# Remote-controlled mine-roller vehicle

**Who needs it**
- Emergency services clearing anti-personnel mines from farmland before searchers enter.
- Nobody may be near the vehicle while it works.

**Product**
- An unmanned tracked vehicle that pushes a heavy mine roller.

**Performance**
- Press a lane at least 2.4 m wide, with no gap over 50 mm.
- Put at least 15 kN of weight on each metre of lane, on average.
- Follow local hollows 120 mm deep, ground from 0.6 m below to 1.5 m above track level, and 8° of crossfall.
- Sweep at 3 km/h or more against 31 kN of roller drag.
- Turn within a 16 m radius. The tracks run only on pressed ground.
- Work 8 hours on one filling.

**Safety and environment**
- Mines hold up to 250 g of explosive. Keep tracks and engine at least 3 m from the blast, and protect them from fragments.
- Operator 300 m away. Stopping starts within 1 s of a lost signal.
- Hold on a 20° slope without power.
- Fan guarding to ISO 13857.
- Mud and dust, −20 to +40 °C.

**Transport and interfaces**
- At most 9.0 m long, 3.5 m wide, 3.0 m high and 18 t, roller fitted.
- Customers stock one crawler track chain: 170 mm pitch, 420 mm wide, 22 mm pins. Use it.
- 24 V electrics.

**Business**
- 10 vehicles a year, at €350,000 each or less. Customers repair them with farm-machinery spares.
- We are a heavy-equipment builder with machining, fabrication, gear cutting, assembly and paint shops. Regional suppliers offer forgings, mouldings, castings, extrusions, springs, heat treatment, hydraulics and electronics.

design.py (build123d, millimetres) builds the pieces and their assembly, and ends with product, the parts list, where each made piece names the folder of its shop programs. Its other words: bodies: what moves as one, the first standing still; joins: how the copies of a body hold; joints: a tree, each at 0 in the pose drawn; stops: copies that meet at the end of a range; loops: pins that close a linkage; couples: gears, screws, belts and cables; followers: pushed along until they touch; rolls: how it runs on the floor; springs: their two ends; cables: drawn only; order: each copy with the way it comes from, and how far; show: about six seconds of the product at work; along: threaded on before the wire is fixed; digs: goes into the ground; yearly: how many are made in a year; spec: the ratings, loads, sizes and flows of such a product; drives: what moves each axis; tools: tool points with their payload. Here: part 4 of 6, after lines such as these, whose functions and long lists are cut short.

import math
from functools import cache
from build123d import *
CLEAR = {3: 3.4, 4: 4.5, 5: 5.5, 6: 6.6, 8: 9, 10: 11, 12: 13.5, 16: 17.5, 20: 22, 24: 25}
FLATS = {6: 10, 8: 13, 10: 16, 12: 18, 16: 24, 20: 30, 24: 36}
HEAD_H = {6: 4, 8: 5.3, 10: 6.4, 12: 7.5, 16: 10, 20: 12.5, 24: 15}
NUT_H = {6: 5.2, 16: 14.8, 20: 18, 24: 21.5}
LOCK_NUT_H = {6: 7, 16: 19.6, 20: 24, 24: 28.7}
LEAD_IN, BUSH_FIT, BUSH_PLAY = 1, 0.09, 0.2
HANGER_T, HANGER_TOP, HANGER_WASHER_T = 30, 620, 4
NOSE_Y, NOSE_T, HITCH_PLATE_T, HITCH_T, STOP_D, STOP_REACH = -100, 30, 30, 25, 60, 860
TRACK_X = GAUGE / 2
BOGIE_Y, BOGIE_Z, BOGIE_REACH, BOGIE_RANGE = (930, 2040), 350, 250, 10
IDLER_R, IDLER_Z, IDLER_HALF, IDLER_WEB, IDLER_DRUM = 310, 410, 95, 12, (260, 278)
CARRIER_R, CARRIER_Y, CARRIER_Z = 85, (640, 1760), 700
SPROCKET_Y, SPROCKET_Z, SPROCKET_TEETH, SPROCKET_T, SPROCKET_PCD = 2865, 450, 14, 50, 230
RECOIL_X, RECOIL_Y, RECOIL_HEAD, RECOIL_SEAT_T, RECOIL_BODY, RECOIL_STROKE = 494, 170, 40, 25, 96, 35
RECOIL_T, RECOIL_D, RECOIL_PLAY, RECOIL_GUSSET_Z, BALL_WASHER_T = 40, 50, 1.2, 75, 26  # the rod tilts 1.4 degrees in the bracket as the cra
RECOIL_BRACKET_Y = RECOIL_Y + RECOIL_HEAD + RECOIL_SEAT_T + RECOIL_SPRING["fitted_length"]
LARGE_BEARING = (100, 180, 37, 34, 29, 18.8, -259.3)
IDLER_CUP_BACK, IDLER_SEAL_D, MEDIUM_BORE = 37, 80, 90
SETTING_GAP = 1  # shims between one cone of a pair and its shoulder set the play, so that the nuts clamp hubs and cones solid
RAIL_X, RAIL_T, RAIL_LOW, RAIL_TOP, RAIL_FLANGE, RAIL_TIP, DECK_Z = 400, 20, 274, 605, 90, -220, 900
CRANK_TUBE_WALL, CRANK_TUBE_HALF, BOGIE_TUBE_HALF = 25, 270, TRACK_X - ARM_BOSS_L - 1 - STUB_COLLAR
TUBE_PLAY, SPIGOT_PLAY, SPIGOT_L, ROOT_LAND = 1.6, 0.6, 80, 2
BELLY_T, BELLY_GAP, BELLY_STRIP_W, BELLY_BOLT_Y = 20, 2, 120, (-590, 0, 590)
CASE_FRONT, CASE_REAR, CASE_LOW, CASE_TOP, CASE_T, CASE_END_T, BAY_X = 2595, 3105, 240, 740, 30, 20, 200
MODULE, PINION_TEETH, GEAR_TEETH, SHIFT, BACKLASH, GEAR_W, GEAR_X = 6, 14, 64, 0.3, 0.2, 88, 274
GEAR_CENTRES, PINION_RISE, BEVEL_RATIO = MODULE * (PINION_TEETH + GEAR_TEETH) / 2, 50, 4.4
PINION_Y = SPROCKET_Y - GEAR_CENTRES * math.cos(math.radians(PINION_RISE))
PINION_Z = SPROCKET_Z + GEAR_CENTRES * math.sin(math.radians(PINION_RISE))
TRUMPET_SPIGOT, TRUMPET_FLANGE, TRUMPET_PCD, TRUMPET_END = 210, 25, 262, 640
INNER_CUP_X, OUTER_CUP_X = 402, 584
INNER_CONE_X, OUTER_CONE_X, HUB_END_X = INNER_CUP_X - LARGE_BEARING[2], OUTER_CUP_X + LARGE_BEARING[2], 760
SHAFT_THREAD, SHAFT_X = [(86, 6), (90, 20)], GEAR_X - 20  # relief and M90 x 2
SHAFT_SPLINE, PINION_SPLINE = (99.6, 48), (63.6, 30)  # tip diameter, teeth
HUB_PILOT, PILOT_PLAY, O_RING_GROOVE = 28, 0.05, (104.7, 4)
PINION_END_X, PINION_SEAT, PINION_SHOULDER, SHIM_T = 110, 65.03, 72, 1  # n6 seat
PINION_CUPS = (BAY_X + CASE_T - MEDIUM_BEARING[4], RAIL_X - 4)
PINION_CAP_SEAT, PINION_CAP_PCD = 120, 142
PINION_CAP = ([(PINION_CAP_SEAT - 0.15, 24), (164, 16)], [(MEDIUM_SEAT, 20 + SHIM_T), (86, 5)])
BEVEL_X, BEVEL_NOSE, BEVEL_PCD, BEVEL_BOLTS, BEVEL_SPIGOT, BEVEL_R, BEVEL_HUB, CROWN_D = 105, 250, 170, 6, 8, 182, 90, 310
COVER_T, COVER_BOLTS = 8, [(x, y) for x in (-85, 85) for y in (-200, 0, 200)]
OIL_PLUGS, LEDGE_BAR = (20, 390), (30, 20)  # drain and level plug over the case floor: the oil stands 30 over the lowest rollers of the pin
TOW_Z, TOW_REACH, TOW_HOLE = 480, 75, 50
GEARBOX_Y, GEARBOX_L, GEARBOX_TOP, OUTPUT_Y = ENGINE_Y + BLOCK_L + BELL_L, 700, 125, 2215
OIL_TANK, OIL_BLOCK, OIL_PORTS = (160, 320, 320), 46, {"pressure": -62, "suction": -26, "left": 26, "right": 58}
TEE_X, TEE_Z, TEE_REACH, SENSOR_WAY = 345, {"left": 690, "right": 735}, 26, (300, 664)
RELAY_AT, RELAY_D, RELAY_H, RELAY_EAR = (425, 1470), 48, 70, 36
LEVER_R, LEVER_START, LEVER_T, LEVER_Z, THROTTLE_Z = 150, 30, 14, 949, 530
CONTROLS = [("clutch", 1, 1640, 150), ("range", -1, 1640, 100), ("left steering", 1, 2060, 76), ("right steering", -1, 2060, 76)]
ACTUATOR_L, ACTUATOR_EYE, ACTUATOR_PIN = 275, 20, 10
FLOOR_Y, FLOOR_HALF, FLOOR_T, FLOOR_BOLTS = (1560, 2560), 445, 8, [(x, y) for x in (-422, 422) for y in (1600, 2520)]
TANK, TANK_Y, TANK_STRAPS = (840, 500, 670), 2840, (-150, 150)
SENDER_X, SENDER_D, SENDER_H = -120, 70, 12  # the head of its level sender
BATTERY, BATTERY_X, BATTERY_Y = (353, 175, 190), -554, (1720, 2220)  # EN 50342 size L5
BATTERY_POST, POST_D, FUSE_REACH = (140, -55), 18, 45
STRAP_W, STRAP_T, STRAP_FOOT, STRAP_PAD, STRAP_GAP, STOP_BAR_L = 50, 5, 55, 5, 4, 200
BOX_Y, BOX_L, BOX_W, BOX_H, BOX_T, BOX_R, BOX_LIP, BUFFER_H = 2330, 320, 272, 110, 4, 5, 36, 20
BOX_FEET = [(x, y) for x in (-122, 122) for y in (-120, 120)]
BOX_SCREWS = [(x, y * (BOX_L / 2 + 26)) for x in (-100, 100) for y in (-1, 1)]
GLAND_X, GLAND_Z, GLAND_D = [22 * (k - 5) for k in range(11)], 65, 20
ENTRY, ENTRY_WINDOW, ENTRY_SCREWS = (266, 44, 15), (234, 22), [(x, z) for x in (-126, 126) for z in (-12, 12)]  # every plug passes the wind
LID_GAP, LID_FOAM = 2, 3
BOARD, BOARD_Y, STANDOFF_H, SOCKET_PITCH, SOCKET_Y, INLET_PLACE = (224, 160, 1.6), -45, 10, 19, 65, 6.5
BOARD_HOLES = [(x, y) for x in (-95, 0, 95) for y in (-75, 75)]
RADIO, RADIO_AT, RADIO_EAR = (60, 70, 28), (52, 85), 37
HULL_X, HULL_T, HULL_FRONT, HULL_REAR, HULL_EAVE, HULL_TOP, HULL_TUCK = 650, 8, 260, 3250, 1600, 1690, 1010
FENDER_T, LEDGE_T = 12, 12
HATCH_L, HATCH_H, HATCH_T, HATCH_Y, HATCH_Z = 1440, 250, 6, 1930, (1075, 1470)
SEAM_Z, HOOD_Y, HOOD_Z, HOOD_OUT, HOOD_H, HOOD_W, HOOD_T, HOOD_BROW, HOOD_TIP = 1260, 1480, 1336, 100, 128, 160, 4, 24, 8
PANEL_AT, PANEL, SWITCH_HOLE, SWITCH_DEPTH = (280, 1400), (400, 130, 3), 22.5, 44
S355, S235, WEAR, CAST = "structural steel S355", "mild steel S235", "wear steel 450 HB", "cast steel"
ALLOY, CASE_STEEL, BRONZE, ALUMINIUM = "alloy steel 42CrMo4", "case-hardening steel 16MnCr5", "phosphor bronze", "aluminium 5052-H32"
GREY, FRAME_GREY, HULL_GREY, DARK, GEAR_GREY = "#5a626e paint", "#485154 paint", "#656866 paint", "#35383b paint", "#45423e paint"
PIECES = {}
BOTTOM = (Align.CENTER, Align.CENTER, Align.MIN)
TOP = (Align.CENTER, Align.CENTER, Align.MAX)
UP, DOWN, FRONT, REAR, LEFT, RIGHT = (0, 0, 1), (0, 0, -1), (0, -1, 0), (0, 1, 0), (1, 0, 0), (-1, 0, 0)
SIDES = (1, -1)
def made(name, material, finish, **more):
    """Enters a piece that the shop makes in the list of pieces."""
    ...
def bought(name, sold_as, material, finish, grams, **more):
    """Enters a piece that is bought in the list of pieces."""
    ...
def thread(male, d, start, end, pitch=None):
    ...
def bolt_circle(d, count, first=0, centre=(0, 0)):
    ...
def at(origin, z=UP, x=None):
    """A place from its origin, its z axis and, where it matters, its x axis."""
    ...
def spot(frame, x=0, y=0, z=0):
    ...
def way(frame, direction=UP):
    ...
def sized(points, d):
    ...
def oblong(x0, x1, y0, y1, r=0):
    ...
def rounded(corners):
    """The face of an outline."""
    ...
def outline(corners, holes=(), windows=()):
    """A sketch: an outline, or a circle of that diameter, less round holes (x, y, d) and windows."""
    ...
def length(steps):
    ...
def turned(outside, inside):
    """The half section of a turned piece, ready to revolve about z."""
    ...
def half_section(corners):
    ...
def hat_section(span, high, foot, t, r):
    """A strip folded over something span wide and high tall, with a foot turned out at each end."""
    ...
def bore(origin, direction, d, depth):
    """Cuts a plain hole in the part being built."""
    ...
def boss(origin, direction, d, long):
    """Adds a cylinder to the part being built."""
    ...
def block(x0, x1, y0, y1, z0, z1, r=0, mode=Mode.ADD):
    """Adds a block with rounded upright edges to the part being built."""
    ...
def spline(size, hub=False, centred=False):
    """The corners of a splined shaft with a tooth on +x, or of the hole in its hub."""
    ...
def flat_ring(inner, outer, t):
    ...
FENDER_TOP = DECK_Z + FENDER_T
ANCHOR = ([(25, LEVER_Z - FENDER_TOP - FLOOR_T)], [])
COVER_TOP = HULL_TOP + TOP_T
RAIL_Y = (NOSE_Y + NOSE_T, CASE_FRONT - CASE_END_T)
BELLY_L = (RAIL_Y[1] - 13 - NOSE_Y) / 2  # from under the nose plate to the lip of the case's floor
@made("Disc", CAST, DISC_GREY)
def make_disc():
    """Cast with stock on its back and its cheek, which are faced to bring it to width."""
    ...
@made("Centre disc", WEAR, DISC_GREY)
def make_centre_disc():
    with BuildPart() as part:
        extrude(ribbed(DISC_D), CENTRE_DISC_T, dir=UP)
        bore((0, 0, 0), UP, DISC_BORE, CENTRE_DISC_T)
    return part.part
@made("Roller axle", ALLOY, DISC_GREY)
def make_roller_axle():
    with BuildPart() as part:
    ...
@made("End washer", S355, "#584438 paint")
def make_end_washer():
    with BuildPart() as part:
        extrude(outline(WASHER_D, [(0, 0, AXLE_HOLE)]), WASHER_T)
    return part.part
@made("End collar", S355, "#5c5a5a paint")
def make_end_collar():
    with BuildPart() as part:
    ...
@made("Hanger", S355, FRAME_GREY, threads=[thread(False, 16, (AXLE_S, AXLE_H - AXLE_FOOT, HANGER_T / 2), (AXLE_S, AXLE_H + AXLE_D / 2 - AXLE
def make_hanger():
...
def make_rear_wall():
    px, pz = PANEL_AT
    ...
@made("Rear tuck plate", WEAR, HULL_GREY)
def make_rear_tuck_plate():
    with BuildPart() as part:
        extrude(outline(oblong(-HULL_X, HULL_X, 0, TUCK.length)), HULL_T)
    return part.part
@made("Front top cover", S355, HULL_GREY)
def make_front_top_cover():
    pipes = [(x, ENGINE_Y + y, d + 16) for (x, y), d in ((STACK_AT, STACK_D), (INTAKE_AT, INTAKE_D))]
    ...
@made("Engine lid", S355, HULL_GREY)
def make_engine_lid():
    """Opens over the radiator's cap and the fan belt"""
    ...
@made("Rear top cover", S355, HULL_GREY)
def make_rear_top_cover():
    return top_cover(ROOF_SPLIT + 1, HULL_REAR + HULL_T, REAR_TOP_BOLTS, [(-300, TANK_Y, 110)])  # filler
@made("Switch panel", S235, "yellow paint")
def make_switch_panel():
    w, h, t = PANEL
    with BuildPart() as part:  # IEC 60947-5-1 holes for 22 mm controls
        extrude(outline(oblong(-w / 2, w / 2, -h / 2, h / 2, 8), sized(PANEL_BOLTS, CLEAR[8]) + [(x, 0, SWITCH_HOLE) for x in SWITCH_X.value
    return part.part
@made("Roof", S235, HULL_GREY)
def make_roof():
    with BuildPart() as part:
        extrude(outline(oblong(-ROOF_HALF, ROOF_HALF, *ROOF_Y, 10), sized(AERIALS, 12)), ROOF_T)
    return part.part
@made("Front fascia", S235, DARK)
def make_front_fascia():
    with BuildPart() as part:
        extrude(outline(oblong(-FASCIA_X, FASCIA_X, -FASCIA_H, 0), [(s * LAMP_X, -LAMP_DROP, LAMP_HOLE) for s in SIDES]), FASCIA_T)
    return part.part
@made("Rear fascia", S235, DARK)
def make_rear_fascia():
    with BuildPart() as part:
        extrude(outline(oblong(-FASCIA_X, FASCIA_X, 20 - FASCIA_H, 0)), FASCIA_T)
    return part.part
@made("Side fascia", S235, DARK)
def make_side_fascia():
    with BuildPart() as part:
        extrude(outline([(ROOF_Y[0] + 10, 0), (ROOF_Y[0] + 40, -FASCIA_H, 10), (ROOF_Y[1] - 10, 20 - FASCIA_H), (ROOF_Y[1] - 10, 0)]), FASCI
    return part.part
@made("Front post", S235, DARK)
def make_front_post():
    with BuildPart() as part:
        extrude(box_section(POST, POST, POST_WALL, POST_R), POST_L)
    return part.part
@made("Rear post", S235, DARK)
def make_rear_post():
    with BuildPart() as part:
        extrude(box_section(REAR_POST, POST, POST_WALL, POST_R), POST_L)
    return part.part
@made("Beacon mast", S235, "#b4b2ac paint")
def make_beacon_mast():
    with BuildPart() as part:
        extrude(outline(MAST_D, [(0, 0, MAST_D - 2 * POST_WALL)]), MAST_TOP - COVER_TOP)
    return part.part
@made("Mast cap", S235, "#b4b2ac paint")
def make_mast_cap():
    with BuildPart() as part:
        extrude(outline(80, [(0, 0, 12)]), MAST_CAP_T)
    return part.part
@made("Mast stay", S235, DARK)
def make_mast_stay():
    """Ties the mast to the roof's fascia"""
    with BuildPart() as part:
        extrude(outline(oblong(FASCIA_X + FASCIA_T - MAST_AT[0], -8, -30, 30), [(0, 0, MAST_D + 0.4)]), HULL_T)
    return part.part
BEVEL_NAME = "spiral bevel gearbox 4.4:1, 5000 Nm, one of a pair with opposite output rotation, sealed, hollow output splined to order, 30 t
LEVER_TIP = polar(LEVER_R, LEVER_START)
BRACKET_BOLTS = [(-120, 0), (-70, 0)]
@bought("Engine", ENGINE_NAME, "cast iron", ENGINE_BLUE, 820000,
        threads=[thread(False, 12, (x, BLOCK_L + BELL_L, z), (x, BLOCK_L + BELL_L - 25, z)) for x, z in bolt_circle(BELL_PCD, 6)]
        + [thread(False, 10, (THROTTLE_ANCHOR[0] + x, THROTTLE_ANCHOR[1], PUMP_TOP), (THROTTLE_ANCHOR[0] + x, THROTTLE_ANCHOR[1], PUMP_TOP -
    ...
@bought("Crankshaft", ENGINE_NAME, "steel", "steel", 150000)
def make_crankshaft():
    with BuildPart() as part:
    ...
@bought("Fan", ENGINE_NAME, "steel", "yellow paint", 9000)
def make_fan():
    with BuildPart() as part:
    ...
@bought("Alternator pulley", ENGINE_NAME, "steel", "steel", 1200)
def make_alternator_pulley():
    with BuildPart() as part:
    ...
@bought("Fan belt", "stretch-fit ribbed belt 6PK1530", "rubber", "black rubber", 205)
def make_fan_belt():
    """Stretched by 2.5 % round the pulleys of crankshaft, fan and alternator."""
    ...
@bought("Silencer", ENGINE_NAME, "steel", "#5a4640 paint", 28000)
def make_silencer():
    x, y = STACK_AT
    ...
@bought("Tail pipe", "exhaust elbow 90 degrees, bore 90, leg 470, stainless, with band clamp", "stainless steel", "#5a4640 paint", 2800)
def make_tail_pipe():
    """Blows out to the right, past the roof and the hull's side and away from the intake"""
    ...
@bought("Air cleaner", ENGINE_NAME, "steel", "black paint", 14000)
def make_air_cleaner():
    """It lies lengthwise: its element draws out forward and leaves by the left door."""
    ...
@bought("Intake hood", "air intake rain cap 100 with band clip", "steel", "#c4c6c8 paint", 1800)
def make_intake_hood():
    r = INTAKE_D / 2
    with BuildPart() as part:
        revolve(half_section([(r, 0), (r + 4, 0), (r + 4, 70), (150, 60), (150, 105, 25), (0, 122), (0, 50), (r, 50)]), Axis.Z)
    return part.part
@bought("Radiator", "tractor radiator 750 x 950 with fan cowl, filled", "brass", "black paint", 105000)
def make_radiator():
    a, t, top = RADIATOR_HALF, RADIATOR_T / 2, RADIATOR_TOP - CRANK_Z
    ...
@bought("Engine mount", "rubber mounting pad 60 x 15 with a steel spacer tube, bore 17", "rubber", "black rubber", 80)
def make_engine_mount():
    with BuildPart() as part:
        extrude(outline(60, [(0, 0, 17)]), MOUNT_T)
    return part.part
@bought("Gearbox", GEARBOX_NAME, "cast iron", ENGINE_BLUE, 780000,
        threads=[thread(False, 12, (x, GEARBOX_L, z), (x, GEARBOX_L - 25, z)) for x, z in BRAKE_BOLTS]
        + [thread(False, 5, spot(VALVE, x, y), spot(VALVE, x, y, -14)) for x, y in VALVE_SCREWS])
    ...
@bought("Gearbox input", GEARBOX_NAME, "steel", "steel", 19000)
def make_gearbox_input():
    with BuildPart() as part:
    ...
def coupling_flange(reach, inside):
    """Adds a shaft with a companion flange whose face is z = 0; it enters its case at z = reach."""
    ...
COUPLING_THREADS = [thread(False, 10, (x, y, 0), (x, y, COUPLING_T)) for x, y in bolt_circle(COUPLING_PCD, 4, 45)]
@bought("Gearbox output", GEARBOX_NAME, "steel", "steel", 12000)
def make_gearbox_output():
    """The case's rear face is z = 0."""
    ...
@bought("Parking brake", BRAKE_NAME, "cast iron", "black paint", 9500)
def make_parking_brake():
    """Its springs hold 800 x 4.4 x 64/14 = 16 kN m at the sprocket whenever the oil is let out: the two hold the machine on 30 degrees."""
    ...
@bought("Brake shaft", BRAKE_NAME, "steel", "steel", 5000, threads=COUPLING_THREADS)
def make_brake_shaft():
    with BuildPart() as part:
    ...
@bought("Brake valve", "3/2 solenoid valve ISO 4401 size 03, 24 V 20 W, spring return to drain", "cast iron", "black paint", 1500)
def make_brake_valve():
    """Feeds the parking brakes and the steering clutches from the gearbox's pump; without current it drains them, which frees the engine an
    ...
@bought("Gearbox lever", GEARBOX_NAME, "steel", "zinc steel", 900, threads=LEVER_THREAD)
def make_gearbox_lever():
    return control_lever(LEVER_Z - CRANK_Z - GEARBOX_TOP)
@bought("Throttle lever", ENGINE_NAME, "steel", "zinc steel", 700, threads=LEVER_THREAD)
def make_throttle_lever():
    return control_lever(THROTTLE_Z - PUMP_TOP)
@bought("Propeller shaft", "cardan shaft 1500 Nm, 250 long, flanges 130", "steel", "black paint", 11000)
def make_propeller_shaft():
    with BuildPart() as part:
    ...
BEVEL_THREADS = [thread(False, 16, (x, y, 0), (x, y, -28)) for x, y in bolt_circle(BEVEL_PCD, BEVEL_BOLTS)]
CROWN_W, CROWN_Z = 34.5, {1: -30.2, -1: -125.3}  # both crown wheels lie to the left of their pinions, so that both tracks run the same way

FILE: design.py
def bevel_gearbox(s):
    """Its mounting face is z = 0, with a spigot for the wall's bore, and its input points along +x."""
    z, r = BEVEL_X - BAY_X, (MEDIUM_BORE - PILOT_PLAY) / 2
    spigot = [(0, BEVEL_SPIGOT), (r - LEAD_IN, BEVEL_SPIGOT), (r, BEVEL_SPIGOT - LEAD_IN), (r, 0)]
    with BuildPart() as part:
        revolve(half_section(spigot + [(105, 0), (105, -20), (BEVEL_R, -22, 15), (BEVEL_R, -168, 25), (70, -188, 10), (0, -188)]), Axis.Z)
        boss((100, 0, z), LEFT, 120, BEVEL_NOSE - 140)
        bore((BEVEL_NOSE - 40, 0, z), RIGHT, 60.1, 100)
        bore((0, 0, BEVEL_SPIGOT), DOWN, 70, 2 * BEVEL_SPIGOT)
        bore((0, 0, -BEVEL_SPIGOT), DOWN, BEVEL_HUB + 0.1, 162)
        bore((0, 0, CROWN_Z[s] + 0.2), DOWN, CROWN_D + 4, CROWN_W + 0.4)
        for x, y in bolt_circle(BEVEL_PCD, BEVEL_BOLTS):
            bore((x, y, 0), DOWN, 16, 28)
    return part.part


@bought("Bevel gearbox", BEVEL_NAME, "cast iron", "#8a3b2a paint", 78000, threads=BEVEL_THREADS)
def make_bevel_gearbox():
    return bevel_gearbox(1)


@bought("Right bevel gearbox", BEVEL_NAME, "cast iron", "#8a3b2a paint", 78000, threads=BEVEL_THREADS)
def make_right_bevel_gearbox():
    return bevel_gearbox(-1)


@bought("Bevel pinion", BEVEL_NAME, "steel", "steel", 5000, threads=COUPLING_THREADS)
def make_bevel_pinion():
    with BuildPart() as part:
        coupling_flange(40, 90)
    return part.part


def bevel_wheel(s):
    with BuildPart() as part:
        boss((0, 0, -BEVEL_SPIGOT - 1), DOWN, BEVEL_HUB, 160)
        boss((0, 0, CROWN_Z[s]), DOWN, CROWN_D, CROWN_W)
        bore((0, 0, 0), DOWN, 56, 100)
        extrude(rounded(spline(PINION_SPLINE, hub=True)), -100, mode=Mode.SUBTRACT)
    return part.part


@bought("Bevel wheel", BEVEL_NAME, "steel", "steel", 25000)
def make_bevel_wheel():
    return bevel_wheel(1)


@bought("Right bevel wheel", BEVEL_NAME, "steel", "steel", 25000)
def make_right_bevel_wheel():
    return bevel_wheel(-1)


@bought("Fuel tank", "diesel tank 280 L with filler and level sender, filled", "steel", "black paint", 285000)
def make_fuel_tank():
    with BuildPart() as part:
        Box(*TANK, align=BOTTOM)
        fillet(part.edges(), 6)
        boss((-300, 0, TANK[2]), UP, 80, COVER_TOP - FENDER_TOP - TANK[2])
        boss((-300, 0, COVER_TOP - FENDER_TOP - 10), UP, 100, 25)
        boss((SENDER_X, 0, TANK[2]), UP, SENDER_D, SENDER_H)
    return part.part


OIL_TANK_BOLTS, OIL_FOOT_T = [(0, s * (BATTERY[0] / 2 + STRAP_FOOT - 20)) for s in SIDES], 5
OIL_FACE = -(OIL_TANK[1] + OIL_BLOCK) / 2


@bought("Oil tank", "hydraulic tank 16 L, filled, with return filter, 160 bar relief, and a soft-shift 4/3 solenoid valve 24 V 30 W on pilot checks and cross-port reliefs",
        "steel", "black paint", 29000)
def make_oil_tank():
    """Without current the valve lets the pump's oil circle, and the checks hold the frame where it stands."""
    (w, long, high), a = OIL_TANK, OIL_TANK_BOLTS[0][1] + 18
    with BuildPart() as part:
        extrude(outline(oblong(-w / 2, w / 2, -a, a, 10), sized(OIL_TANK_BOLTS, CLEAR[10])), OIL_FOOT_T)
        block(-w / 2, w / 2, OIL_FACE + OIL_BLOCK, -OIL_FACE, 0, high, 10)
        block(2 - w / 2, w / 2 - 2, OIL_FACE, 0, 0, 90)  # manifold
        block(-32, 32, OIL_FACE, OIL_FACE + OIL_BLOCK - 2, 90, 140, 3)  # valve
        boss((2 - w / 2, OIL_FACE + OIL_BLOCK / 2, 115), LEFT, 38, w - 4)  # its coils
        boss((0, -50, high), UP, 60, 35)  # filler
        boss((0, 90, high), UP, 90, 30)  # filter
    return part.part


@bought("Bulkhead tee", "hydraulic bulkhead run tee 12S, stud M20 x 1.5, 400 bar", "steel", "zinc steel", 260, threads=[thread(True, GLAND_D, (0, 0, 0), (0, 0, -26), 1.5)])
def make_bulkhead_tee():
    with BuildPart() as part:
        extrude(hexagon(27), 8)
        boss((0, 0, -TEE_REACH), UP, GLAND_D, 3 * TEE_REACH)
        boss((0, 0, TEE_REACH), RIGHT, GLAND_D - 1, TEE_REACH)
        bore((0, 0, -TEE_REACH), UP, 8, 3 * TEE_REACH)
        bore((0, 0, TEE_REACH), RIGHT, 7.5, TEE_REACH)
    return part.part


def strap(span, high):
    with BuildPart() as part:
        extrude(Plane.XZ * hat_section(span + 1, high + STRAP_GAP, STRAP_FOOT, STRAP_T, STRAP_T), STRAP_W / 2, both=True)
        for s in SIDES:
            bore((s * (span / 2 + STRAP_FOOT - 20), 0, 0), UP, CLEAR[10], STRAP_T)
    return part.part


@made("Tank strap", S235, DARK)
def make_tank_strap():
    return strap(TANK[0], TANK[2])


@made("Battery strap", S235, DARK)
def make_battery_strap():
    return strap(BATTERY[0], BATTERY[2])


@bought("Strap pad", "self-adhesive rubber pad 40 x 40 x 5", "rubber", "black rubber", 10)
def make_strap_pad():
    with BuildPart() as part:
        Box(40, 40, STRAP_PAD, align=TOP)
    return part.part


# ======================================================================== Remote control
ACTUATOR_NAME = "electric linear actuator 24 V, 445 N, 3 A, 29 mm/s, stroke 150, with end switches and potentiometer"


@made("Control floor", S355, HULL_GREY)
def make_control_floor():
    holes = sized(FLOOR_BOLTS, CLEAR[12]) + [(x, BOX_Y + y, 6) for x, y in BOX_FEET]
    with BuildPart() as part:
        extrude(outline(oblong(-FLOOR_HALF, FLOOR_HALF, *FLOOR_Y, 15), holes, [oblong(-220, 220, y - 35, y + 100, 15) for _, s, y, _ in CONTROLS if s > 0]), FLOOR_T)
    return part.part


@made("Throttle bracket", S355, HULL_GREY)
def make_throttle_bracket():
    with BuildPart() as part:
        extrude(outline(oblong(-142, 25, -25, 25, 8), sized(BRACKET_BOLTS, CLEAR[10])), FLOOR_T)
    return part.part


@made("Actuator post", S355, HULL_GREY)
def make_actuator_post():
    with BuildPart() as part:
        revolve(turned(*ANCHOR), Axis.Z)
        bore((0, 0, 0), UP, 8, length(ANCHOR[0]))
    return part.part


@bought("Actuator housing", ACTUATOR_NAME, "aluminium", "aluminium", 1000)
def make_actuator_housing():
    """The rear pin is the z axis, the rod points along +x and the motor lies on top."""
    z = ACTUATOR_EYE / 2
    with BuildPart() as part:
        block(-12, 20, -12, 12, 0, ACTUATOR_EYE, 8)
        extrude(at((18, 0, z), LEFT) * rounded(oblong(-22, 22, -20, 62, 18)), 32)
        boss((50, 0, z), LEFT, 33, ACTUATOR_L - 75)
        boss((50, 0, z + 40), LEFT, 38, 75)
        bore((0, 0, 0), UP, ACTUATOR_PIN + 0.1, ACTUATOR_EYE)
        bore((52, 0, z), LEFT, ACTUATOR_EYE + 0.2, ACTUATOR_L)
    return part.part


@bought("Actuator rod", ACTUATOR_NAME, "stainless steel", "chrome", 350)
def make_actuator_rod():
    with BuildPart() as part:
        boss((52, 0, ACTUATOR_EYE / 2), LEFT, ACTUATOR_EYE - 0.1, ACTUATOR_L - 57)
        boss((ACTUATOR_L, 0, 0), UP, 24, ACTUATOR_EYE)
        bore((ACTUATOR_L, 0, 0), UP, ACTUATOR_PIN + 0.1, ACTUATOR_EYE)
    return part.part


@bought("Shoulder screw", "shoulder screw 10 x 20, M8, ISO 7379, 12.9", "steel", "blackened steel", 26, threads=[thread(True, 8, (0, 0, 0), (0, 0, -13))])
def make_shoulder_screw():
    with BuildPart() as part:
        boss((0, 0, 0), DOWN, 8, 13)
        boss((0, 0, 0), UP, ACTUATOR_PIN, 20.25)
        boss((0, 0, 20.25), UP, 16, 7)
        extrude(Pos(0, 0, 23) * hexagon(5), 5, mode=Mode.SUBTRACT)
    return part.part


@bought("Battery", "lead-acid starter battery 12 V 100 Ah, size L5", "PP", "black plastic", 24000)
def make_battery():
    with BuildPart() as part:
        Box(*BATTERY, align=BOTTOM)
        fillet(part.edges(), 6)
        for s in SIDES:
            boss((s * BATTERY_POST[0], BATTERY_POST[1], BATTERY[2]), UP, POST_D, POST_D)
    return part.part


@bought("Main fuse", "battery pole clamp with cube fuses of 300 A and 80 A and cover", "PA6", "red plastic", 260)
def make_main_fuse():
    with BuildPart() as part:
        block(-FUSE_REACH - 18, FUSE_REACH + 18, -16, 16, 0, POST_D, 8)
        bore((0, 0, 0), UP, POST_D, POST_D)
    return part.part


@bought("Starter relay", "starter relay 24 V, contacts 100 A, coil 0.3 A, with a 60 A strip fuse on its feed", "steel", "zinc steel", 380)
def make_starter_relay():
    with BuildPart() as part:
        extrude(outline(oblong(-14, 14, -RELAY_EAR - 12, RELAY_EAR + 12, 8), [(0, s * RELAY_EAR, CLEAR[8]) for s in SIDES]), 2)
        boss((0, 0, 0), UP, RELAY_D, RELAY_H)
        block(-RELAY_D / 2 - 6, 0, -20, 20, 30, 55, 3)  # main terminals
    return part.part


@made("Control box", ALUMINIUM, "aluminium")
def make_control_box():
    with BuildPart() as part:
        extrude(at((0, 0, BOX_H), LEFT, FRONT) * hat_section(BOX_L, BOX_H - BOX_T, BOX_LIP, BOX_T, BOX_R), BOX_W / 2, both=True)
        for x, y in BOX_FEET:
            bore((x, y, 0), UP, CLEAR[6], BOX_T)
        for x, y in BOARD_HOLES:
            bore((x, BOARD_Y + y, 0), UP, 3, BOX_T)
        for x, y in BOX_SCREWS:
            bore((x, y, BOX_H), DOWN, 4, BOX_T)
        for s in SIDES:
            wall = at((0, s * BOX_L / 2, GLAND_Z), (0, s, 0), LEFT)
            with Locations(wall):
                Box(*ENTRY_WINDOW, BOX_T, align=BOTTOM, mode=Mode.SUBTRACT)
            for x, z in ENTRY_SCREWS:
                bore(spot(wall, x, z), (0, s, 0), 4, BOX_T)
            for ear in SIDES:
                bore((s * RADIO_AT[0] + ear * RADIO_EAR, RADIO_AT[1], 0), UP, 4, BOX_T)
    return part.part


BOX_HALF, BOX_END = BOX_W / 2 + BOX_T, BOX_L / 2 + BOX_LIP


@made("Control box side", ALUMINIUM, "aluminium")
def make_control_box_side():
    with BuildPart() as part:
        extrude(outline(oblong(-BOX_END, BOX_END, 0, BOX_H, BOX_R)), BOX_T)
    return part.part


@made("Control box lid", ALUMINIUM, "aluminium")
def make_control_box_lid():
    with BuildPart() as part:
        extrude(outline(oblong(-BOX_HALF - 3, BOX_HALF + 3, -BOX_END, BOX_END, BOX_R), sized(BOX_SCREWS, CLEAR[4])), BOX_T)
    return part.part


@bought("Lid seal", "self-adhesive closed-cell EPDM foam tape 10 x 3", "foam", "black rubber", 5)
def make_lid_seal():
    a, b = BOX_HALF + 3, BOX_L / 2 + 20
    with BuildPart() as part:
        extrude(outline(oblong(-a, a, -b, b), windows=[oblong(10 - a, a - 10, 10 - b, b - 10)]), -LID_FOAM)
    return part.part


@bought("Lid spacer", "round spacer M4 x 2, bore 4.3, outside 8", "aluminium", "aluminium", 0.2)
def make_lid_spacer():
    with BuildPart() as part:
        extrude(outline(8, [(0, 0, 4.3)]), LID_GAP)
    return part.part


@made("Controller board", "FR4", "green")
def make_controller_board():
    w, h, t = BOARD
    with BuildPart() as part:
        extrude(outline(oblong(-w / 2, w / 2, -h / 2, h / 2), sized(BOARD_HOLES, 3.2)), t)
    return part.part


def radio_case():
    w, long, high = RADIO
    with BuildPart() as part:
        extrude(outline(oblong(-RADIO_EAR - 6, RADIO_EAR + 6, -12, 12, 4), [(s * RADIO_EAR, 0, CLEAR[4]) for s in SIDES]), 2)
        block(-w / 2, w / 2, -long / 2, long / 2, 0, high, 4)
        boss((0, 15, high), UP, 8, 8)  # aerial socket
    return part.part


@bought("Command receiver", "900 MHz radio control receiver 5 V 1 W, serial output, with two monitored stop relays that open within 500 ms", "aluminium", "black paint", 140)
def make_command_receiver():
    return radio_case()


@bought("Video transmitter", "four-input video switch and transmitter 24 V 12 W", "aluminium", "blue paint", 180)
def make_video_transmitter():
    return radio_case()


@bought("Standoff", "hexagon standoff M3 x 10, male-female", "brass", "brass", 2,
        threads=[thread(True, 3, (0, 0, 0), (0, 0, -4)), thread(False, 3, (0, 0, STANDOFF_H), (0, 0, STANDOFF_H - 6))])
def make_standoff():
    with BuildPart() as part:
        extrude(hexagon(5.5), STANDOFF_H)
        boss((0, 0, 0), DOWN, 3, 4)
        bore((0, 0, STANDOFF_H), DOWN, 3, 6)
    return part.part


@bought("Rubber buffer", "rubber buffer 25 x 20, two studs M6", "rubber", "black rubber", 25,
        threads=[thread(True, 6, (0, 0, 0), (0, 0, -12)), thread(True, 6, (0, 0, BUFFER_H), (0, 0, BUFFER_H + 12))])
def make_rubber_buffer():
    with BuildPart() as part:
        boss((0, 0, 0), UP, 25, BUFFER_H)
        boss((0, 0, -12), UP, 6, BUFFER_H + 24)
    return part.part


def stem(d):
    """The hollow threaded stem by which a fitting is screwed in and through which its lead runs."""
    return [thread(True, d, (0, 0, 0), (0, 0, -12), 1.5)]


@bought("Cable gland", "split cable gland M20 x 1.5, IP67, for cables of 3 to 7 with their plugs on", "PA6", "black plastic", 12,
        threads=[thread(True, GLAND_D, (0, 0, 0), (0, 0, -8), 1.5)])
def make_cable_gland():
    with BuildPart() as part:
        extrude(hexagon(24), 16)
        boss((0, 0, -8), UP, GLAND_D, 30)
        bore((0, 0, -8), UP, 7, 30)
    return part.part


@bought("Cable entry", "split cable entry frame, IP66, with eleven slit grommets for cables of 3 to 7 with their plugs on", "PA6", "black plastic", 170)
def make_cable_entry():
    a, b, t = ENTRY
    with BuildPart() as part:
        extrude(outline(oblong(-a / 2, a / 2, -b / 2, b / 2, 4), [(x, 0, 7) for x in GLAND_X] + sized(ENTRY_SCREWS, CLEAR[4])), t)
    return part.part


@bought("Camera", "bullet camera 24 V 2 W, field 90 x 55 degrees, IP67, stem M16 x 1.5", "aluminium", "#d5d6d4 paint", 350, threads=stem(16))
def make_camera():
    with BuildPart() as part:
        revolve(half_section([(0, -12), (8, -12), (8, 0), (26, 0, 3), (26, 62), (22, 62), (22, 54), (10, 54), (0, 58)]), Axis.Z)
    return part.part


def work_lamp():
    with BuildPart() as part:
        block(-75, 75, -30, 30, 0, 50, 22)
        fillet(part.edges().group_by(Axis.Z)[-1], 8)
        boss((0, 0, 0), DOWN, 12, 12)
    return part.part


@bought("Amber lamp", "amber LED warning lamp 24 V 12 W, stem M12 x 1.5", "PC", "#ffa726 plastic", 400, threads=stem(12))
def make_amber_lamp():
    return work_lamp()


@bought("White lamp", "white LED work lamp 24 V 18 W, stem M12 x 1.5", "PC", "white plastic", 400, threads=stem(12))
def make_white_lamp():
    return work_lamp()


@bought("Beacon", "LED beacon 24 V 6 W, stem M12 x 1.5", "PC", "#c9cde0 plastic", 450, threads=stem(12))
def make_beacon():
    with BuildPart() as part:
        revolve(half_section([(0, -12), (6, -12), (6, 0), (40, 0), (55, 25), (55, 115, 45), (0, 115)]), Axis.Z)
    return part.part


@bought("Aerial", "whip aerial 200 long, stem M12 x 1.5", "steel", "black plastic", 90, threads=stem(12))
def make_aerial():
    with BuildPart() as part:
        revolve(half_section([(0, -12), (6, -12), (6, 0), (14, 0), (12, 20), (4, 35), (3, 200), (0, 200)]), Axis.Z)
    return part.part


SWITCH_THREAD, SWITCH_SOCKET = [thread(True, 22, (0, 0, 0), (0, 0, -15), 1.5)], [thread(False, 22, (0, 0, 0), (0, 0, 14), 1.5)]
STOP_NAME, KEY_NAME = "sealed vehicle stop button 24 V, mushroom 40, twist release, two NC contacts", "sealed vehicle key switch 24 V, off and armed, two NO contacts"


def switch_collar():
    boss((0, 0, 0), DOWN, 22, 15)
    boss((0, 0, 0), UP, 30, 11)


@bought("Stop button", STOP_NAME, "PA6", "red plastic", 30, threads=SWITCH_THREAD)
def make_stop_button():
    with BuildPart() as part:
        switch_collar()
        revolve(half_section([(0, 11), (9, 11), (9, 20), (20, 20), (20, 39, 9), (0, 39)]), Axis.Z)
    return part.part


@bought("Master handle", "T-handle with a threaded barrel for a 22 mm hole", "PA6", "red plastic", 60, threads=SWITCH_THREAD)
def make_master_handle():
    with BuildPart() as part:
        switch_collar()
        block(-6, 6, -25, 25, 11, 34, 4)
    return part.part


@bought("Master switch", "battery master switch 24 V 250 A, 2500 A for 5 s, with two terminal pads", "PA6", "black plastic", 280, threads=SWITCH_SOCKET)
def make_master_switch():
    with BuildPart() as part:
        boss((0, 0, 0), UP, 60, 36)
        for x in (-26, 6):
            block(x, x + 20, -9, 9, 36, 44, 2)
        bore((0, 0, 0), UP, 22, 14)
    return part.part


@bought("Key switch", KEY_NAME, "PA6", "black plastic", 40, threads=SWITCH_THREAD)
def make_key_switch():
    with BuildPart() as part:
        switch_collar()
        block(-1.5, 1.5, -11, 11, 11, 42)
    return part.part


def contact_block():
    with BuildPart() as part:
        boss((0, 0, 0), UP, 29, 16)
        block(-10, 10, -19, 19, 16, SWITCH_DEPTH, 1)
        bore((0, 0, 0), UP, 22, 14)
    return part.part


@bought("Stop contacts", STOP_NAME, "PA6", "grey plastic", 32, threads=SWITCH_SOCKET)
def make_stop_contacts():
    return contact_block()


@bought("Key contacts", KEY_NAME, "PA6", "grey plastic", 22, threads=SWITCH_SOCKET)
def make_key_contacts():
    return contact_block()


@bought("Supply fuse", "panel fuse holder for a 22 mm hole with a 30 A fuse 10 x 38", "PA6", "black plastic", 45, threads=SWITCH_THREAD)
def make_supply_fuse():
    with BuildPart() as part:
        switch_collar()
        boss((0, 0, 0), UP, 22, 22)
        boss((0, 0, 0), DOWN, 19, SWITCH_DEPTH + PANEL[2])
    return part.part


# ======================================================================== Standard fasteners
def hexagon(flats):
    with BuildSketch() as face:
        RegularPolygon(flats / 2, 6, major_radius=False)
    return face.sketch


@cache
def make_bolt(d, long):
    with BuildPart() as part:
        extrude(hexagon(FLATS[d]), HEAD_H[d])
        Cylinder(d / 2, long, align=TOP)
    return part.part


@cache
def make_cap_screw(d, long):
    with BuildPart() as part:
        Cylinder({3: 5.5, 4: 7, 5: 8.5, 20: 30}[d] / 2, d, align=BOTTOM)
        Cylinder(d / 2, long, align=TOP)
        extrude(Pos(0, 0, 0.45 * d) * hexagon({3: 2.5, 4: 3, 5: 4, 20: 17}[d]), d, mode=Mode.SUBTRACT)
    return part.part


@cache
def make_nut(d):
    return hexagon_nut(d, FLATS[d], NUT_H[d])


@cache
def make_lock_nut(d):
    with BuildPart() as part:
        add(make_nut(d))
        with Locations((0, 0, NUT_H[d])):
            Cone(0.47 * FLATS[d], 0.4 * FLATS[d], LOCK_NUT_H[d] - NUT_H[d], align=BOTTOM)
        bore((0, 0, 0), UP, d, LOCK_NUT_H[d])
    return part.part


def hexagon_nut(d, flats, high):
    with BuildPart() as part:
        extrude(hexagon(flats), high)
        bore((0, 0, 0), UP, d, high)
    return part.part


@bought("Weld nut", "square weld nut DIN 928 M12", "steel", HULL_GREY, 19, threads=[thread(False, 12, (0, 0, 0), (0, 0, 9.5))])
def make_weld_nut():
    with BuildPart() as part:
        extrude(outline(oblong(-9.5, 9.5, -9.5, 9.5), [(0, 0, 12)]), 9.5)
    return part.part


@bought("Stem nut", "hex lock nut M12x1.5, 15 across flats, 2.8 high", "brass", "brass", 2, threads=[thread(False, 12, (0, 0, 0), (0, 0, 2.8), 1.5)])
def make_stem_nut():
    return hexagon_nut(12, 15, 2.8)


@bought("Camera nut", "hex lock nut M16x1.5, 19 across flats, 2.8 high", "brass", "brass", 3, threads=[thread(False, 16, (0, 0, 0), (0, 0, 2.8), 1.5)])
def make_camera_nut():
    return hexagon_nut(16, 19, 2.8)


@bought("Panel nut", "thin panel nut M22x1.5, hexagon 27, 4 thick", "brass", "brass", 8, threads=[thread(False, 22, (0, 0, 0), (0, 0, 4), 1.5)])
def make_panel_nut():
    return hexagon_nut(22, 27, 4)


@bought("Stop washer", "large washer ISO 7093 M20, 21 x 60 x 4", "steel", "zinc steel", 78)
def make_stop_washer():
    with BuildPart() as part:
        extrude(outline(60, [(0, 0, 21)]), 4)
    return part.part


@bought("Hanger washer", "ISO7089 M24", "steel", "zinc steel", 32)
def make_hanger_washer():
    return flat_ring(CLEAR[24], 44, HANGER_WASHER_T)


bought("Grease nipple", "grease nipple M10x1, DIN 71412 A, straight", "zinc steel", "zinc steel", 6.1, threads=[thread(True, 10, (0, 0, -5.5), (0, 0, 0), 1)])
GREASE_NIPPLE_D = 10  # thread, major diameter
GREASE_NIPPLE_DEEP = 5.5  # length of the thread
GREASE_NIPPLE_AF = 11  # hexagon, across flats
GREASE_NIPPLE_BODY = 3  # height of the hexagon
GREASE_NIPPLE_ANGLE = 0  # the head's lean from the thread's axis
GREASE_NIPPLE_Z = 3  # height at which the head's axis leaves the thread's
GREASE_NIPPLE_OUT = 0  # along the head's axis to its foot
GREASE_NIPPLE_HEAD = 6.5  # diameter of the head's bead, which the coupler grips


def make_grease_nipple_nipple():
    lean = math.radians(GREASE_NIPPLE_ANGLE)
    along = (math.sin(lean), 0, math.cos(lean))
    with BuildPart() as nipple:
        Cylinder(GREASE_NIPPLE_D / 2, GREASE_NIPPLE_DEEP, align=(Align.CENTER, Align.CENTER, Align.MAX))
        chamfer(nipple.edges().group_by(Axis.Z)[0], 0.6)
        with BuildSketch():
            RegularPolygon(GREASE_NIPPLE_AF / 2, 6, major_radius=False, rotation=30)  # a flat faces +x
        extrude(amount=GREASE_NIPPLE_BODY)
        with BuildSketch(Plane(origin=(0, 0, GREASE_NIPPLE_Z), x_dir=(along[2], 0, -along[0]), z_dir=(0, -1, 0))):  # half the head
            f = GREASE_NIPPLE_OUT
            Polygon((0, 0), (3, 0), (3, f), (2.45, f + 1.4), (2.45, f + 2.8), (GREASE_NIPPLE_HEAD / 2, f + 3.8), (GREASE_NIPPLE_HEAD / 2, f + 4.9), (1.6, f + 7.5), (0, f + 7.5), align=None)
        revolve(axis=Axis((0, 0, GREASE_NIPPLE_Z), along))
        with Locations(Plane(origin=(0, 0, GREASE_NIPPLE_Z), x_dir=(along[2], 0, -along[0]), z_dir=along).offset(GREASE_NIPPLE_OUT + 7.5)):
            Cylinder(1, 1, mode=Mode.SUBTRACT)
            with Locations((0, 0, -0.9)):
                Sphere(0.9)  # the ball that closes it
        with Locations((0, 0, -GREASE_NIPPLE_DEEP)):
            Cylinder(1.25, GREASE_NIPPLE_DEEP + GREASE_NIPPLE_Z, align=(Align.CENTER, Align.CENTER, Align.MIN), mode=Mode.SUBTRACT)
    return nipple.part

# ======================================================================== Layout: copies, joins, joints and the order of assembly
PLACES, BODIES = {}, {"hull": []}
JOINS, JOINTS, STOPS, LOOPS, COUPLES, FOLLOWERS, SPRINGS, DRIVES, DISCS = ([] for _ in range(9))

class Group:
    """Pieces that are put together in turn; they belong to one body unless another is named."""

    def __init__(self, name, body="hull"):
        self.name, self.body, self.steps, self.copies = name, body, [], []

    def copy(self, piece, place, body=None, **joins):
        PLACES.setdefault(piece, []).append(place)
        name = f"{piece}-{len(PLACES[piece])}"
        BODIES.setdefault(body or self.body, []).append(name)
        self.copies.append(name)
        for kind, others in joins.items():
            JOINS.extend([name, other, kind] for other in ([others] if isinstance(others, str) else others))
        return name

    def step(self, names, come, travel=150):
        """come is the way it comes from, a list of moves from its place outward, or the word for how it is formed in place."""
        how = {"in_place": come} if isinstance(come, str) else {"path": come} if isinstance(come, list) else {"from": list(come), "travel": travel}
        self.steps.append({"put": list(names), **how})

    def put(self, piece, place, come=None, travel=150, body=None, **joins):
        name = self.copy(piece, place, body, **joins)
        self.step([name], come or way(place), travel)
        return name

    def fit(self, group, come, travel=300):
        self.steps.append({"group": group.name, "steps": group.steps})
        self.copies += group.copies
        self.step(["@" + group.name], come, travel)

    def several(self, piece, face, points, travel=60, body=None, then=()):
        names = [self.copy(piece, face * Pos(x, y, 0), body) for x, y in points]
        self.step(names, [list(way(face) * travel), *then] if then else way(face), travel)
        return names

    def bolts(self, d, long, face, points=((0, 0),), body=None, then=()):
        PIECES[f"Bolt M{d}x{long}"] = {"bought": f"ISO4017 M{d}x{long}"}
        return self.several(f"Bolt M{d}x{long}", face, points, long + 2, body, then)

    def cap_screws(self, d, long, face, points=((0, 0),), body=None):
        PIECES[f"Cap screw M{d}x{long}"] = {"bought": f"ISO4762 M{d}x{long}"}
        return self.several(f"Cap screw M{d}x{long}", face, points, 2 * long, body)

    def nuts(self, d, face, points=((0, 0),), body=None):
        PIECES[f"Lock nut M{d}"] = {"bought": f"ISO7040 M{d}"}
        return self.several(f"Lock nut M{d}", face, points, 2 * d + 5, body)

    def weld_nuts(self, back, points, plate):
        """Nuts behind a plate; back is its rear face, with z toward the bolts' heads."""
        self.step([self.copy("Weld nut", back * Pos(x, y, 0) * FLIP, weld=plate) for x, y in points], way(back, DOWN), 20)

    def jam_nut(self, d, face):
        PIECES[f"Nut M{d}"] = {"bought": f"ISO4032 M{d}"}
        return self.put(f"Nut M{d}", face, travel=2 * d + 5)

    def bearing(self, size, place, cup_body, cone_body, housing=(), shaft=(), come=UP):
        rings = [self.copy(f"{size} bearing cup", place, cup_body, press=housing), self.copy(f"{size} bearing cone", place, cone_body, press=shaft)]
        self.step(rings, way(place, come), 220)
        return rings


def joint(name, kind, on, moves, point, axis, limits=None, **more):
    JOINTS.append({"name": name, "type": kind, "on": on, "moves": moves, "at": list(point), "axis": list(axis), **({"range": list(limits)} if limits else {}), **more})


def stop(name, value, a, b):
    STOPS.append({"joint": name, "at": value, "between": [a, b]})


def spring(name, place, size, first, second):
    SPRINGS.append({"copy": name, "from": [first, list(spot(place))], "to": [second, list(spot(place, 0, 0, size["fitted_length"]))]})


def gear_stage(s, fast, slow, ratio, between, **more):
    """The drive line is reckoned from the left sprocket up to the engine, and from there down to the right sprocket."""
    follows, drive = (fast, slow)[::s]
    COUPLES.append({"follows": follows, "drive": drive, "ratio": ratio ** s, "between": between[::s], **more})


def outward(s, x, y, z):
    """A place on the left (s = 1) or right side whose z points out and whose y points up."""
    return at((s * x, y, z), (s, 0, 0), (0, s, 0))


def upright(s, x, t, y=0, z=0):
    """The place of a lengthwise plate from x to x + t on that side."""
    return at((x if s > 0 else -x - t, y, z), LEFT, REAR)


def level(s, z, t):
    """The place of a level plate from z to z + t; the right one is the left one turned over."""
    return at((0, 0, z if s > 0 else z + t), (0, 0, s), (s, 0, 0))


def crosswise(y, z=0):
    """The place of a plate across the machine, with its rear face at y."""
    return at((0, y, z), FRONT, LEFT)


def lift(z):
    return Pos(0, 0, z)


FLIP = Rot(180, 0, 0)
SIDE_NAME = {1: "left", -1: "right"}
MACHINE = Group("machine")
NAMED = {}


def lay_chassis(m):
    floor = m.put("Case floor", Pos(0, CASE_Y, CASE_LOW - RAIL_T))
    front = m.put("Case front", crosswise(CASE_FRONT, CASE_LOW), UP, weld=floor)
    rear = m.put("Case rear", crosswise(TUB_REAR, CASE_LOW), UP, weld=floor)
    webs, quarters, flanges, sills = {}, {}, [], []
    for s in SIDES:
        out = (s, 0, 0)
        NAMED["inner wall", s] = m.put(f"{SIDE_NAME[s].title()} inner wall", outward(s, BAY_X, CASE_Y, CASE_LOW), UP, 700, weld=[floor, front, rear])
        wall = m.put("Case side wall", upright(s, RAIL_X - CASE_T, CASE_T, CASE_Y, CASE_LOW), out, weld=[floor, front, rear])
        m.put("Cover ledge", at((s * CHAMBER_X, CASE_REAR - LEDGE_BAR[0] / 2, CASE_TOP - LEDGE_BAR[1] / 2), LEFT, REAR), UP, weld=[rear, wall, NAMED["inner wall", s]])
        m.put("Towing lug", upright(s, BAY_X, CASE_T, TUB_REAR, TOW_Z), REAR, weld=rear)
        webs[s] = m.put("Rail web", upright(s, RAIL_X - RAIL_T, RAIL_T), FRONT, weld=front)
        sills.append(m.put("Lower flange", Pos(s * FLANGE_X, 0, RAIL_LOW), (-s, 0, 0), weld=[webs[s], front]))
        quarters[s] = m.put("Quarter plate", upright(s, RAIL_X, HULL_T, CASE_Y, CASE_TOP), out, weld=[wall, webs[s], rear])
    for y in (NOSE_Y + BELLY_L, RAIL_Y[1] - BELLY_STRIP_W / 2):
        m.put("Belly strip", Pos(0, y, RAIL_LOW), weld=sills)
    stub = m.put("Crank stub", outward(1, CRANK_TUBE_HALF - SPIGOT_L, 0, CRANK_PIVOT_Z), travel=250, weld=webs[1])
    tube = m.put("Crank cross tube", at((0, 0, CRANK_PIVOT_Z), LEFT, DOWN), [[-SPIGOT_L - 5, 0, 0], [0, 0, 500]], weld=stub)
    m.put("Crank stub", outward(-1, CRANK_TUBE_HALF - SPIGOT_L, 0, CRANK_PIVOT_Z), travel=250, weld=[webs[-1], tube])
    for y in BOGIE_Y:
        tube = m.put("Bogie cross tube", at((0, y, BOGIE_Z), LEFT, DOWN), LEFT, 1100, weld=list(webs.values()))
        for s in SIDES:
            m.put("Bogie stub", outward(s, BOGIE_TUBE_HALF - SPIGOT_L, y, BOGIE_Z), weld=tube)
    for s in SIDES:
        flanges.append(m.put("Upper flange", Pos(s * FLANGE_X, 0, RAIL_TOP - RAIL_T), (-s, 0, 0), weld=[webs[s], front]))
        bracket = NAMED["recoil bracket", s] = m.put("Recoil bracket", at((s * RECOIL_X, RECOIL_BRACKET_Y, IDLER_Z), REAR, (s, 0, 0)), (s, 0, 0), weld=webs[s])
        for k in SIDES:
            place = Pos(s * RAIL_X, RECOIL_BRACKET_Y + RECOIL_T, 0) * level(s, IDLER_Z + k * RECOIL_GUSSET_Z - RAIL_T / 2, RAIL_T)
            m.put("Recoil gusset", place, (s, 0, 0), weld=[webs[s], bracket])
        for y in CARRIER_Y:
            pad = m.put("Carrier pad", outward(s, RAIL_X, y, CARRIER_Z), weld=webs[s])
            m.put("Carrier spindle", outward(s, RAIL_X + 2, y, CARRIER_Z), weld=pad)
    nose = m.put("Nose plate", crosswise(RAIL_Y[0]), weld=list(webs.values()) + flanges + sills)
    deck = m.put("Nose deck", lift(RAIL_TOP), weld=list(webs.values()) + [nose])

    walls, fenders = {}, []
    for s in SIDES:
        out = (s, 0, 0)
        fenders.append(m.put("Fender", level(s, DECK_Z, FENDER_T), UP, weld=[webs[s], quarters[s]]))
        wall = walls[s] = m.put("Side wall", upright(s, WALL_IN, HULL_T), out, weld=fenders[-1])
        m.weld_nuts(outward(s, WALL_IN, 0, 0), [(s * y, z) for y, z in WALL_NUTS], wall)
        m.put("Seam strip", at((s * (HULL_X + SEAM_BAR[0] / 2), HULL_REAR - SEAM_L - 5, SEAM_Z), REAR, LEFT), out, weld=wall)
        m.put("Camera hood", at((s * HULL_X, HOOD_Y, HOOD_Z), DOWN, (0, s, 0)), out, weld=wall)
        m.put("Handle", at((s * HULL_X, HULL_REAR - 260, HATCH_Z[1] + 25), out, UP), weld=wall)
        for k in SIDES:
            middle = (s * (RAIL_X + STOP_BAR_L / 2 - 10), TANK_Y + k * (TANK[1] + SEAM_BAR[0] + 1) / 2, FENDER_TOP + SEAM_BAR[1] / 2)
            m.put("Stop bar", at(middle, LEFT, REAR), UP, weld=fenders[-1])
    for y in BATTERY_Y:
        m.put("Stop bar", at((BATTERY_X + (BATTERY[1] + SEAM_BAR[0] + 1) / 2, y, FENDER_TOP + SEAM_BAR[1] / 2), REAR, LEFT), UP, weld=fenders[1])
    front_wall = m.put("Front wall", crosswise(HULL_FRONT), UP, 1200, weld=list(walls.values()) + list(webs.values()) + [deck])
    rear_wall = m.put("Rear wall", crosswise(HULL_REAR + HULL_T), REAR, weld=list(walls.values()))
    m.put("Rear tuck plate", at((0, TUB_REAR, DECK_Z), (0, TUCK.Z, -TUCK.Y), RIGHT), weld=list(walls.values()))
    for s in SIDES:
        slope = Vector(s * SHOULDER.X, 0, SHOULDER.Z)
        ledge = m.put("Top ledge", level(s, HULL_TOP - LEDGE_T, LEDGE_T), UP, weld=[front_wall, rear_wall])
        m.put("Shoulder plate", at((s * WALL_IN, (HULL_FRONT + HULL_REAR) / 2, HULL_EAVE), (s * SHOULDER.Z, 0, -SHOULDER.X), slope), weld=[front_wall, rear_wall, walls[s], ledge])


def lay_final_drive(m, s):
    side, out, inward = SIDE_NAME[s], (s, 0, 0), (-s, 0, 0)
    sprocket, pinion, shaft = f"{side} sprocket", f"{side} pinion", f"{side} propeller shaft"
    mesh = (0, PINION_Y - SPROCKET_Y, PINION_Z - SPROCKET_Z)
    low = at((0, SPROCKET_Y, SPROCKET_Z), out, mesh)
    high = at((0, PINION_Y, PINION_Z), out, mesh) * Rot(0, 0, 180 / PINION_TEETH)

    hand = "Bevel" if s > 0 else "Right bevel"
    bevel = [m.copy(f"{hand} gearbox", at((s * BAY_X, PINION_Y, PINION_Z), out, FRONT)), m.copy(f"{hand} wheel", high * lift(BAY_X), pinion),
             m.copy("Bevel pinion", at((s * BEVEL_X, PINION_Y - BEVEL_NOSE, PINION_Z), REAR), shaft)]
    m.step(bevel, [[-s * (BEVEL_SPIGOT + 2), 0, 0], [0, 0, 1300]])
    m.bolts(16, 55, outward(s, BAY_X + CASE_T, PINION_Y, PINION_Z), bolt_circle(BEVEL_PCD, BEVEL_BOLTS))

    g = Group(pinion, pinion)
    small = g.put("Pinion shaft", high * lift(PINION_END_X))
    g.bearing("Medium", high * lift(PINION_CUPS[0]), "hull", pinion, NAMED["inner wall", s], small, DOWN)
    cup, _ = g.bearing("Medium", high * lift(PINION_CUPS[1]) * FLIP, "hull", pinion, shaft=small, come=DOWN)
    large = m.put("Bull gear", low * lift(GEAR_X), UP, 600, sprocket)
    m.fit(g, out, 320)
    m.steps[-1]["aside"] = {large: [0, 10, -11]}
    cap = outward(s, RAIL_X - PINION_CAP[0][0][1], PINION_Y, PINION_Z)
    m.put("Shim pack", high * lift(PINION_CUPS[1]))  # sets the play of the pinion's bearings
    m.put("Pinion cap", cap, press=cup)
    m.bolts(10, 35, cap * lift(length(PINION_CAP[0])), bolt_circle(PINION_CAP_PCD, 4, 45))

    g = Group(f"{side} sprocket shaft", sprocket)
    trumpet = g.put("Axle trumpet", outward(s, RAIL_X - CASE_T, SPROCKET_Y, SPROCKET_Z), body="hull")
    _, inner = g.bearing("Large", low * lift(INNER_CUP_X) * FLIP, "hull", sprocket, trumpet)
    axle = g.put("Sprocket shaft", low * lift(SHAFT_X), travel=400, press=inner)
    g.put("Shaft shims", low * lift(OUTER_CONE_X - LARGE_BEARING[3] - SETTING_GAP), travel=220)
    g.bearing("Large", low * lift(OUTER_CUP_X), "hull", sprocket, trumpet, axle)
    g.put("Sprocket seal", low * lift(TRUMPET_END - 1) * FLIP, out, 200, "hull", press=trumpet)
    m.fit(g, out)
    m.bolts(16, 50, outward(s, RAIL_X + TRUMPET_FLANGE, SPROCKET_Y, SPROCKET_Z), bolt_circle(TRUMPET_PCD, 8, 22.5))
    m.put("Hub O-ring", low * lift(OUTER_CONE_X + O_RING_GROOVE[1] / 2), travel=200, body=sprocket)
    m.put("Sprocket hub", low * lift(OUTER_CONE_X), travel=200, body=sprocket)
    m.put("Shaft nut", low * lift(HUB_END_X), body=sprocket)
    m.put("Shaft nut", low * lift(GEAR_X) * FLIP, [[-22 * s, 0, 0], [0, 30, 0], [0, 0, 380]], body=sprocket)
    cover = Pos(s * CHAMBER_X, CASE_Y, CASE_TOP)
    m.put("Gear cover", cover, [[0, 0, 80], [-250 * s, 0, 0], [0, 0, 1000]])
    m.put("Breather", cover * lift(COVER_T))
    m.several("Oil plug", at((s * CHAMBER_X, TUB_REAR, CASE_LOW), REAR, RIGHT), [(0, z) for z in OIL_PLUGS])
    m.bolts(10, 25, cover * lift(COVER_T), COVER_BOLTS, then=[[0, 0, 70], [-60 * s, 0, 0], [0, 0, 900]])

    clock = Rot(0, 0, sprocket_clock())
    wheel = m.put("Sprocket", upright(s, TRACK_X - SPROCKET_T / 2, SPROCKET_T, SPROCKET_Y, SPROCKET_Z) * clock, out, body=sprocket)
    m.bolts(20, 80, low * lift(TRACK_X + SPROCKET_T / 2), bolt_circle(SPROCKET_PCD, 8), sprocket)

    joint(sprocket, "hinge", "hull", sprocket, (s * OUTER_CUP_X, SPROCKET_Y, SPROCKET_Z), LEFT)
    joint(pinion, "hinge", "hull", pinion, (s * GEAR_X, PINION_Y, PINION_Z), LEFT)
    joint(shaft, "hinge", "hull", shaft, (s * BEVEL_X, OUTPUT_Y, PINION_Z), REAR)
    gear_stage(s, pinion, sprocket, -GEAR_TEETH / PINION_TEETH, [small, large])
    gear_stage(s, shaft, pinion, BEVEL_RATIO, [bevel[2], bevel[1]], unit=True)
    NAMED["sprocket", s] = wheel


def lay_actuator(m, name, lever, s, stroke):
    """An actuator between its post and the tip of a lever."""
    tip = spot(lever, LEVER_R, 0, 0)
    place = at(tip + Vector(0, ACTUATOR_L, 0), UP, FRONT)
    parts = [m.copy("Actuator housing", place, f"{name} actuator"), m.copy("Actuator rod", place, f"{name} rod")]
    m.step(parts, UP, 100)
    m.step([m.copy("Shoulder screw", Pos(spot(place))), m.copy("Shoulder screw", Pos(tip), f"{name} lever")], UP, 40)
    joint(f"{name} lever", "hinge", "hull", f"{name} lever", spot(lever), (0, 0, -s))
    joint(f"{name} actuator swing", "hinge", "hull", f"{name} actuator", spot(place), UP)
    joint(name, "slide", f"{name} actuator", f"{name} rod", spot(place, 150, 0, ACTUATOR_EYE / 2), FRONT, (0, stroke))
    LOOPS.append({"between": [f"{name} rod", f"{name} lever"], "at": list(tip), "axis": list(UP)})
    DRIVES.append({"joint": name, "by": parts, "rated": 445, "peak": 445, "speed": 29, "brake": True})


def lever_place(s, x, y, z):
    return at((x, y, z), UP, (s * LEVER_TIP[0], LEVER_TIP[1], 0))
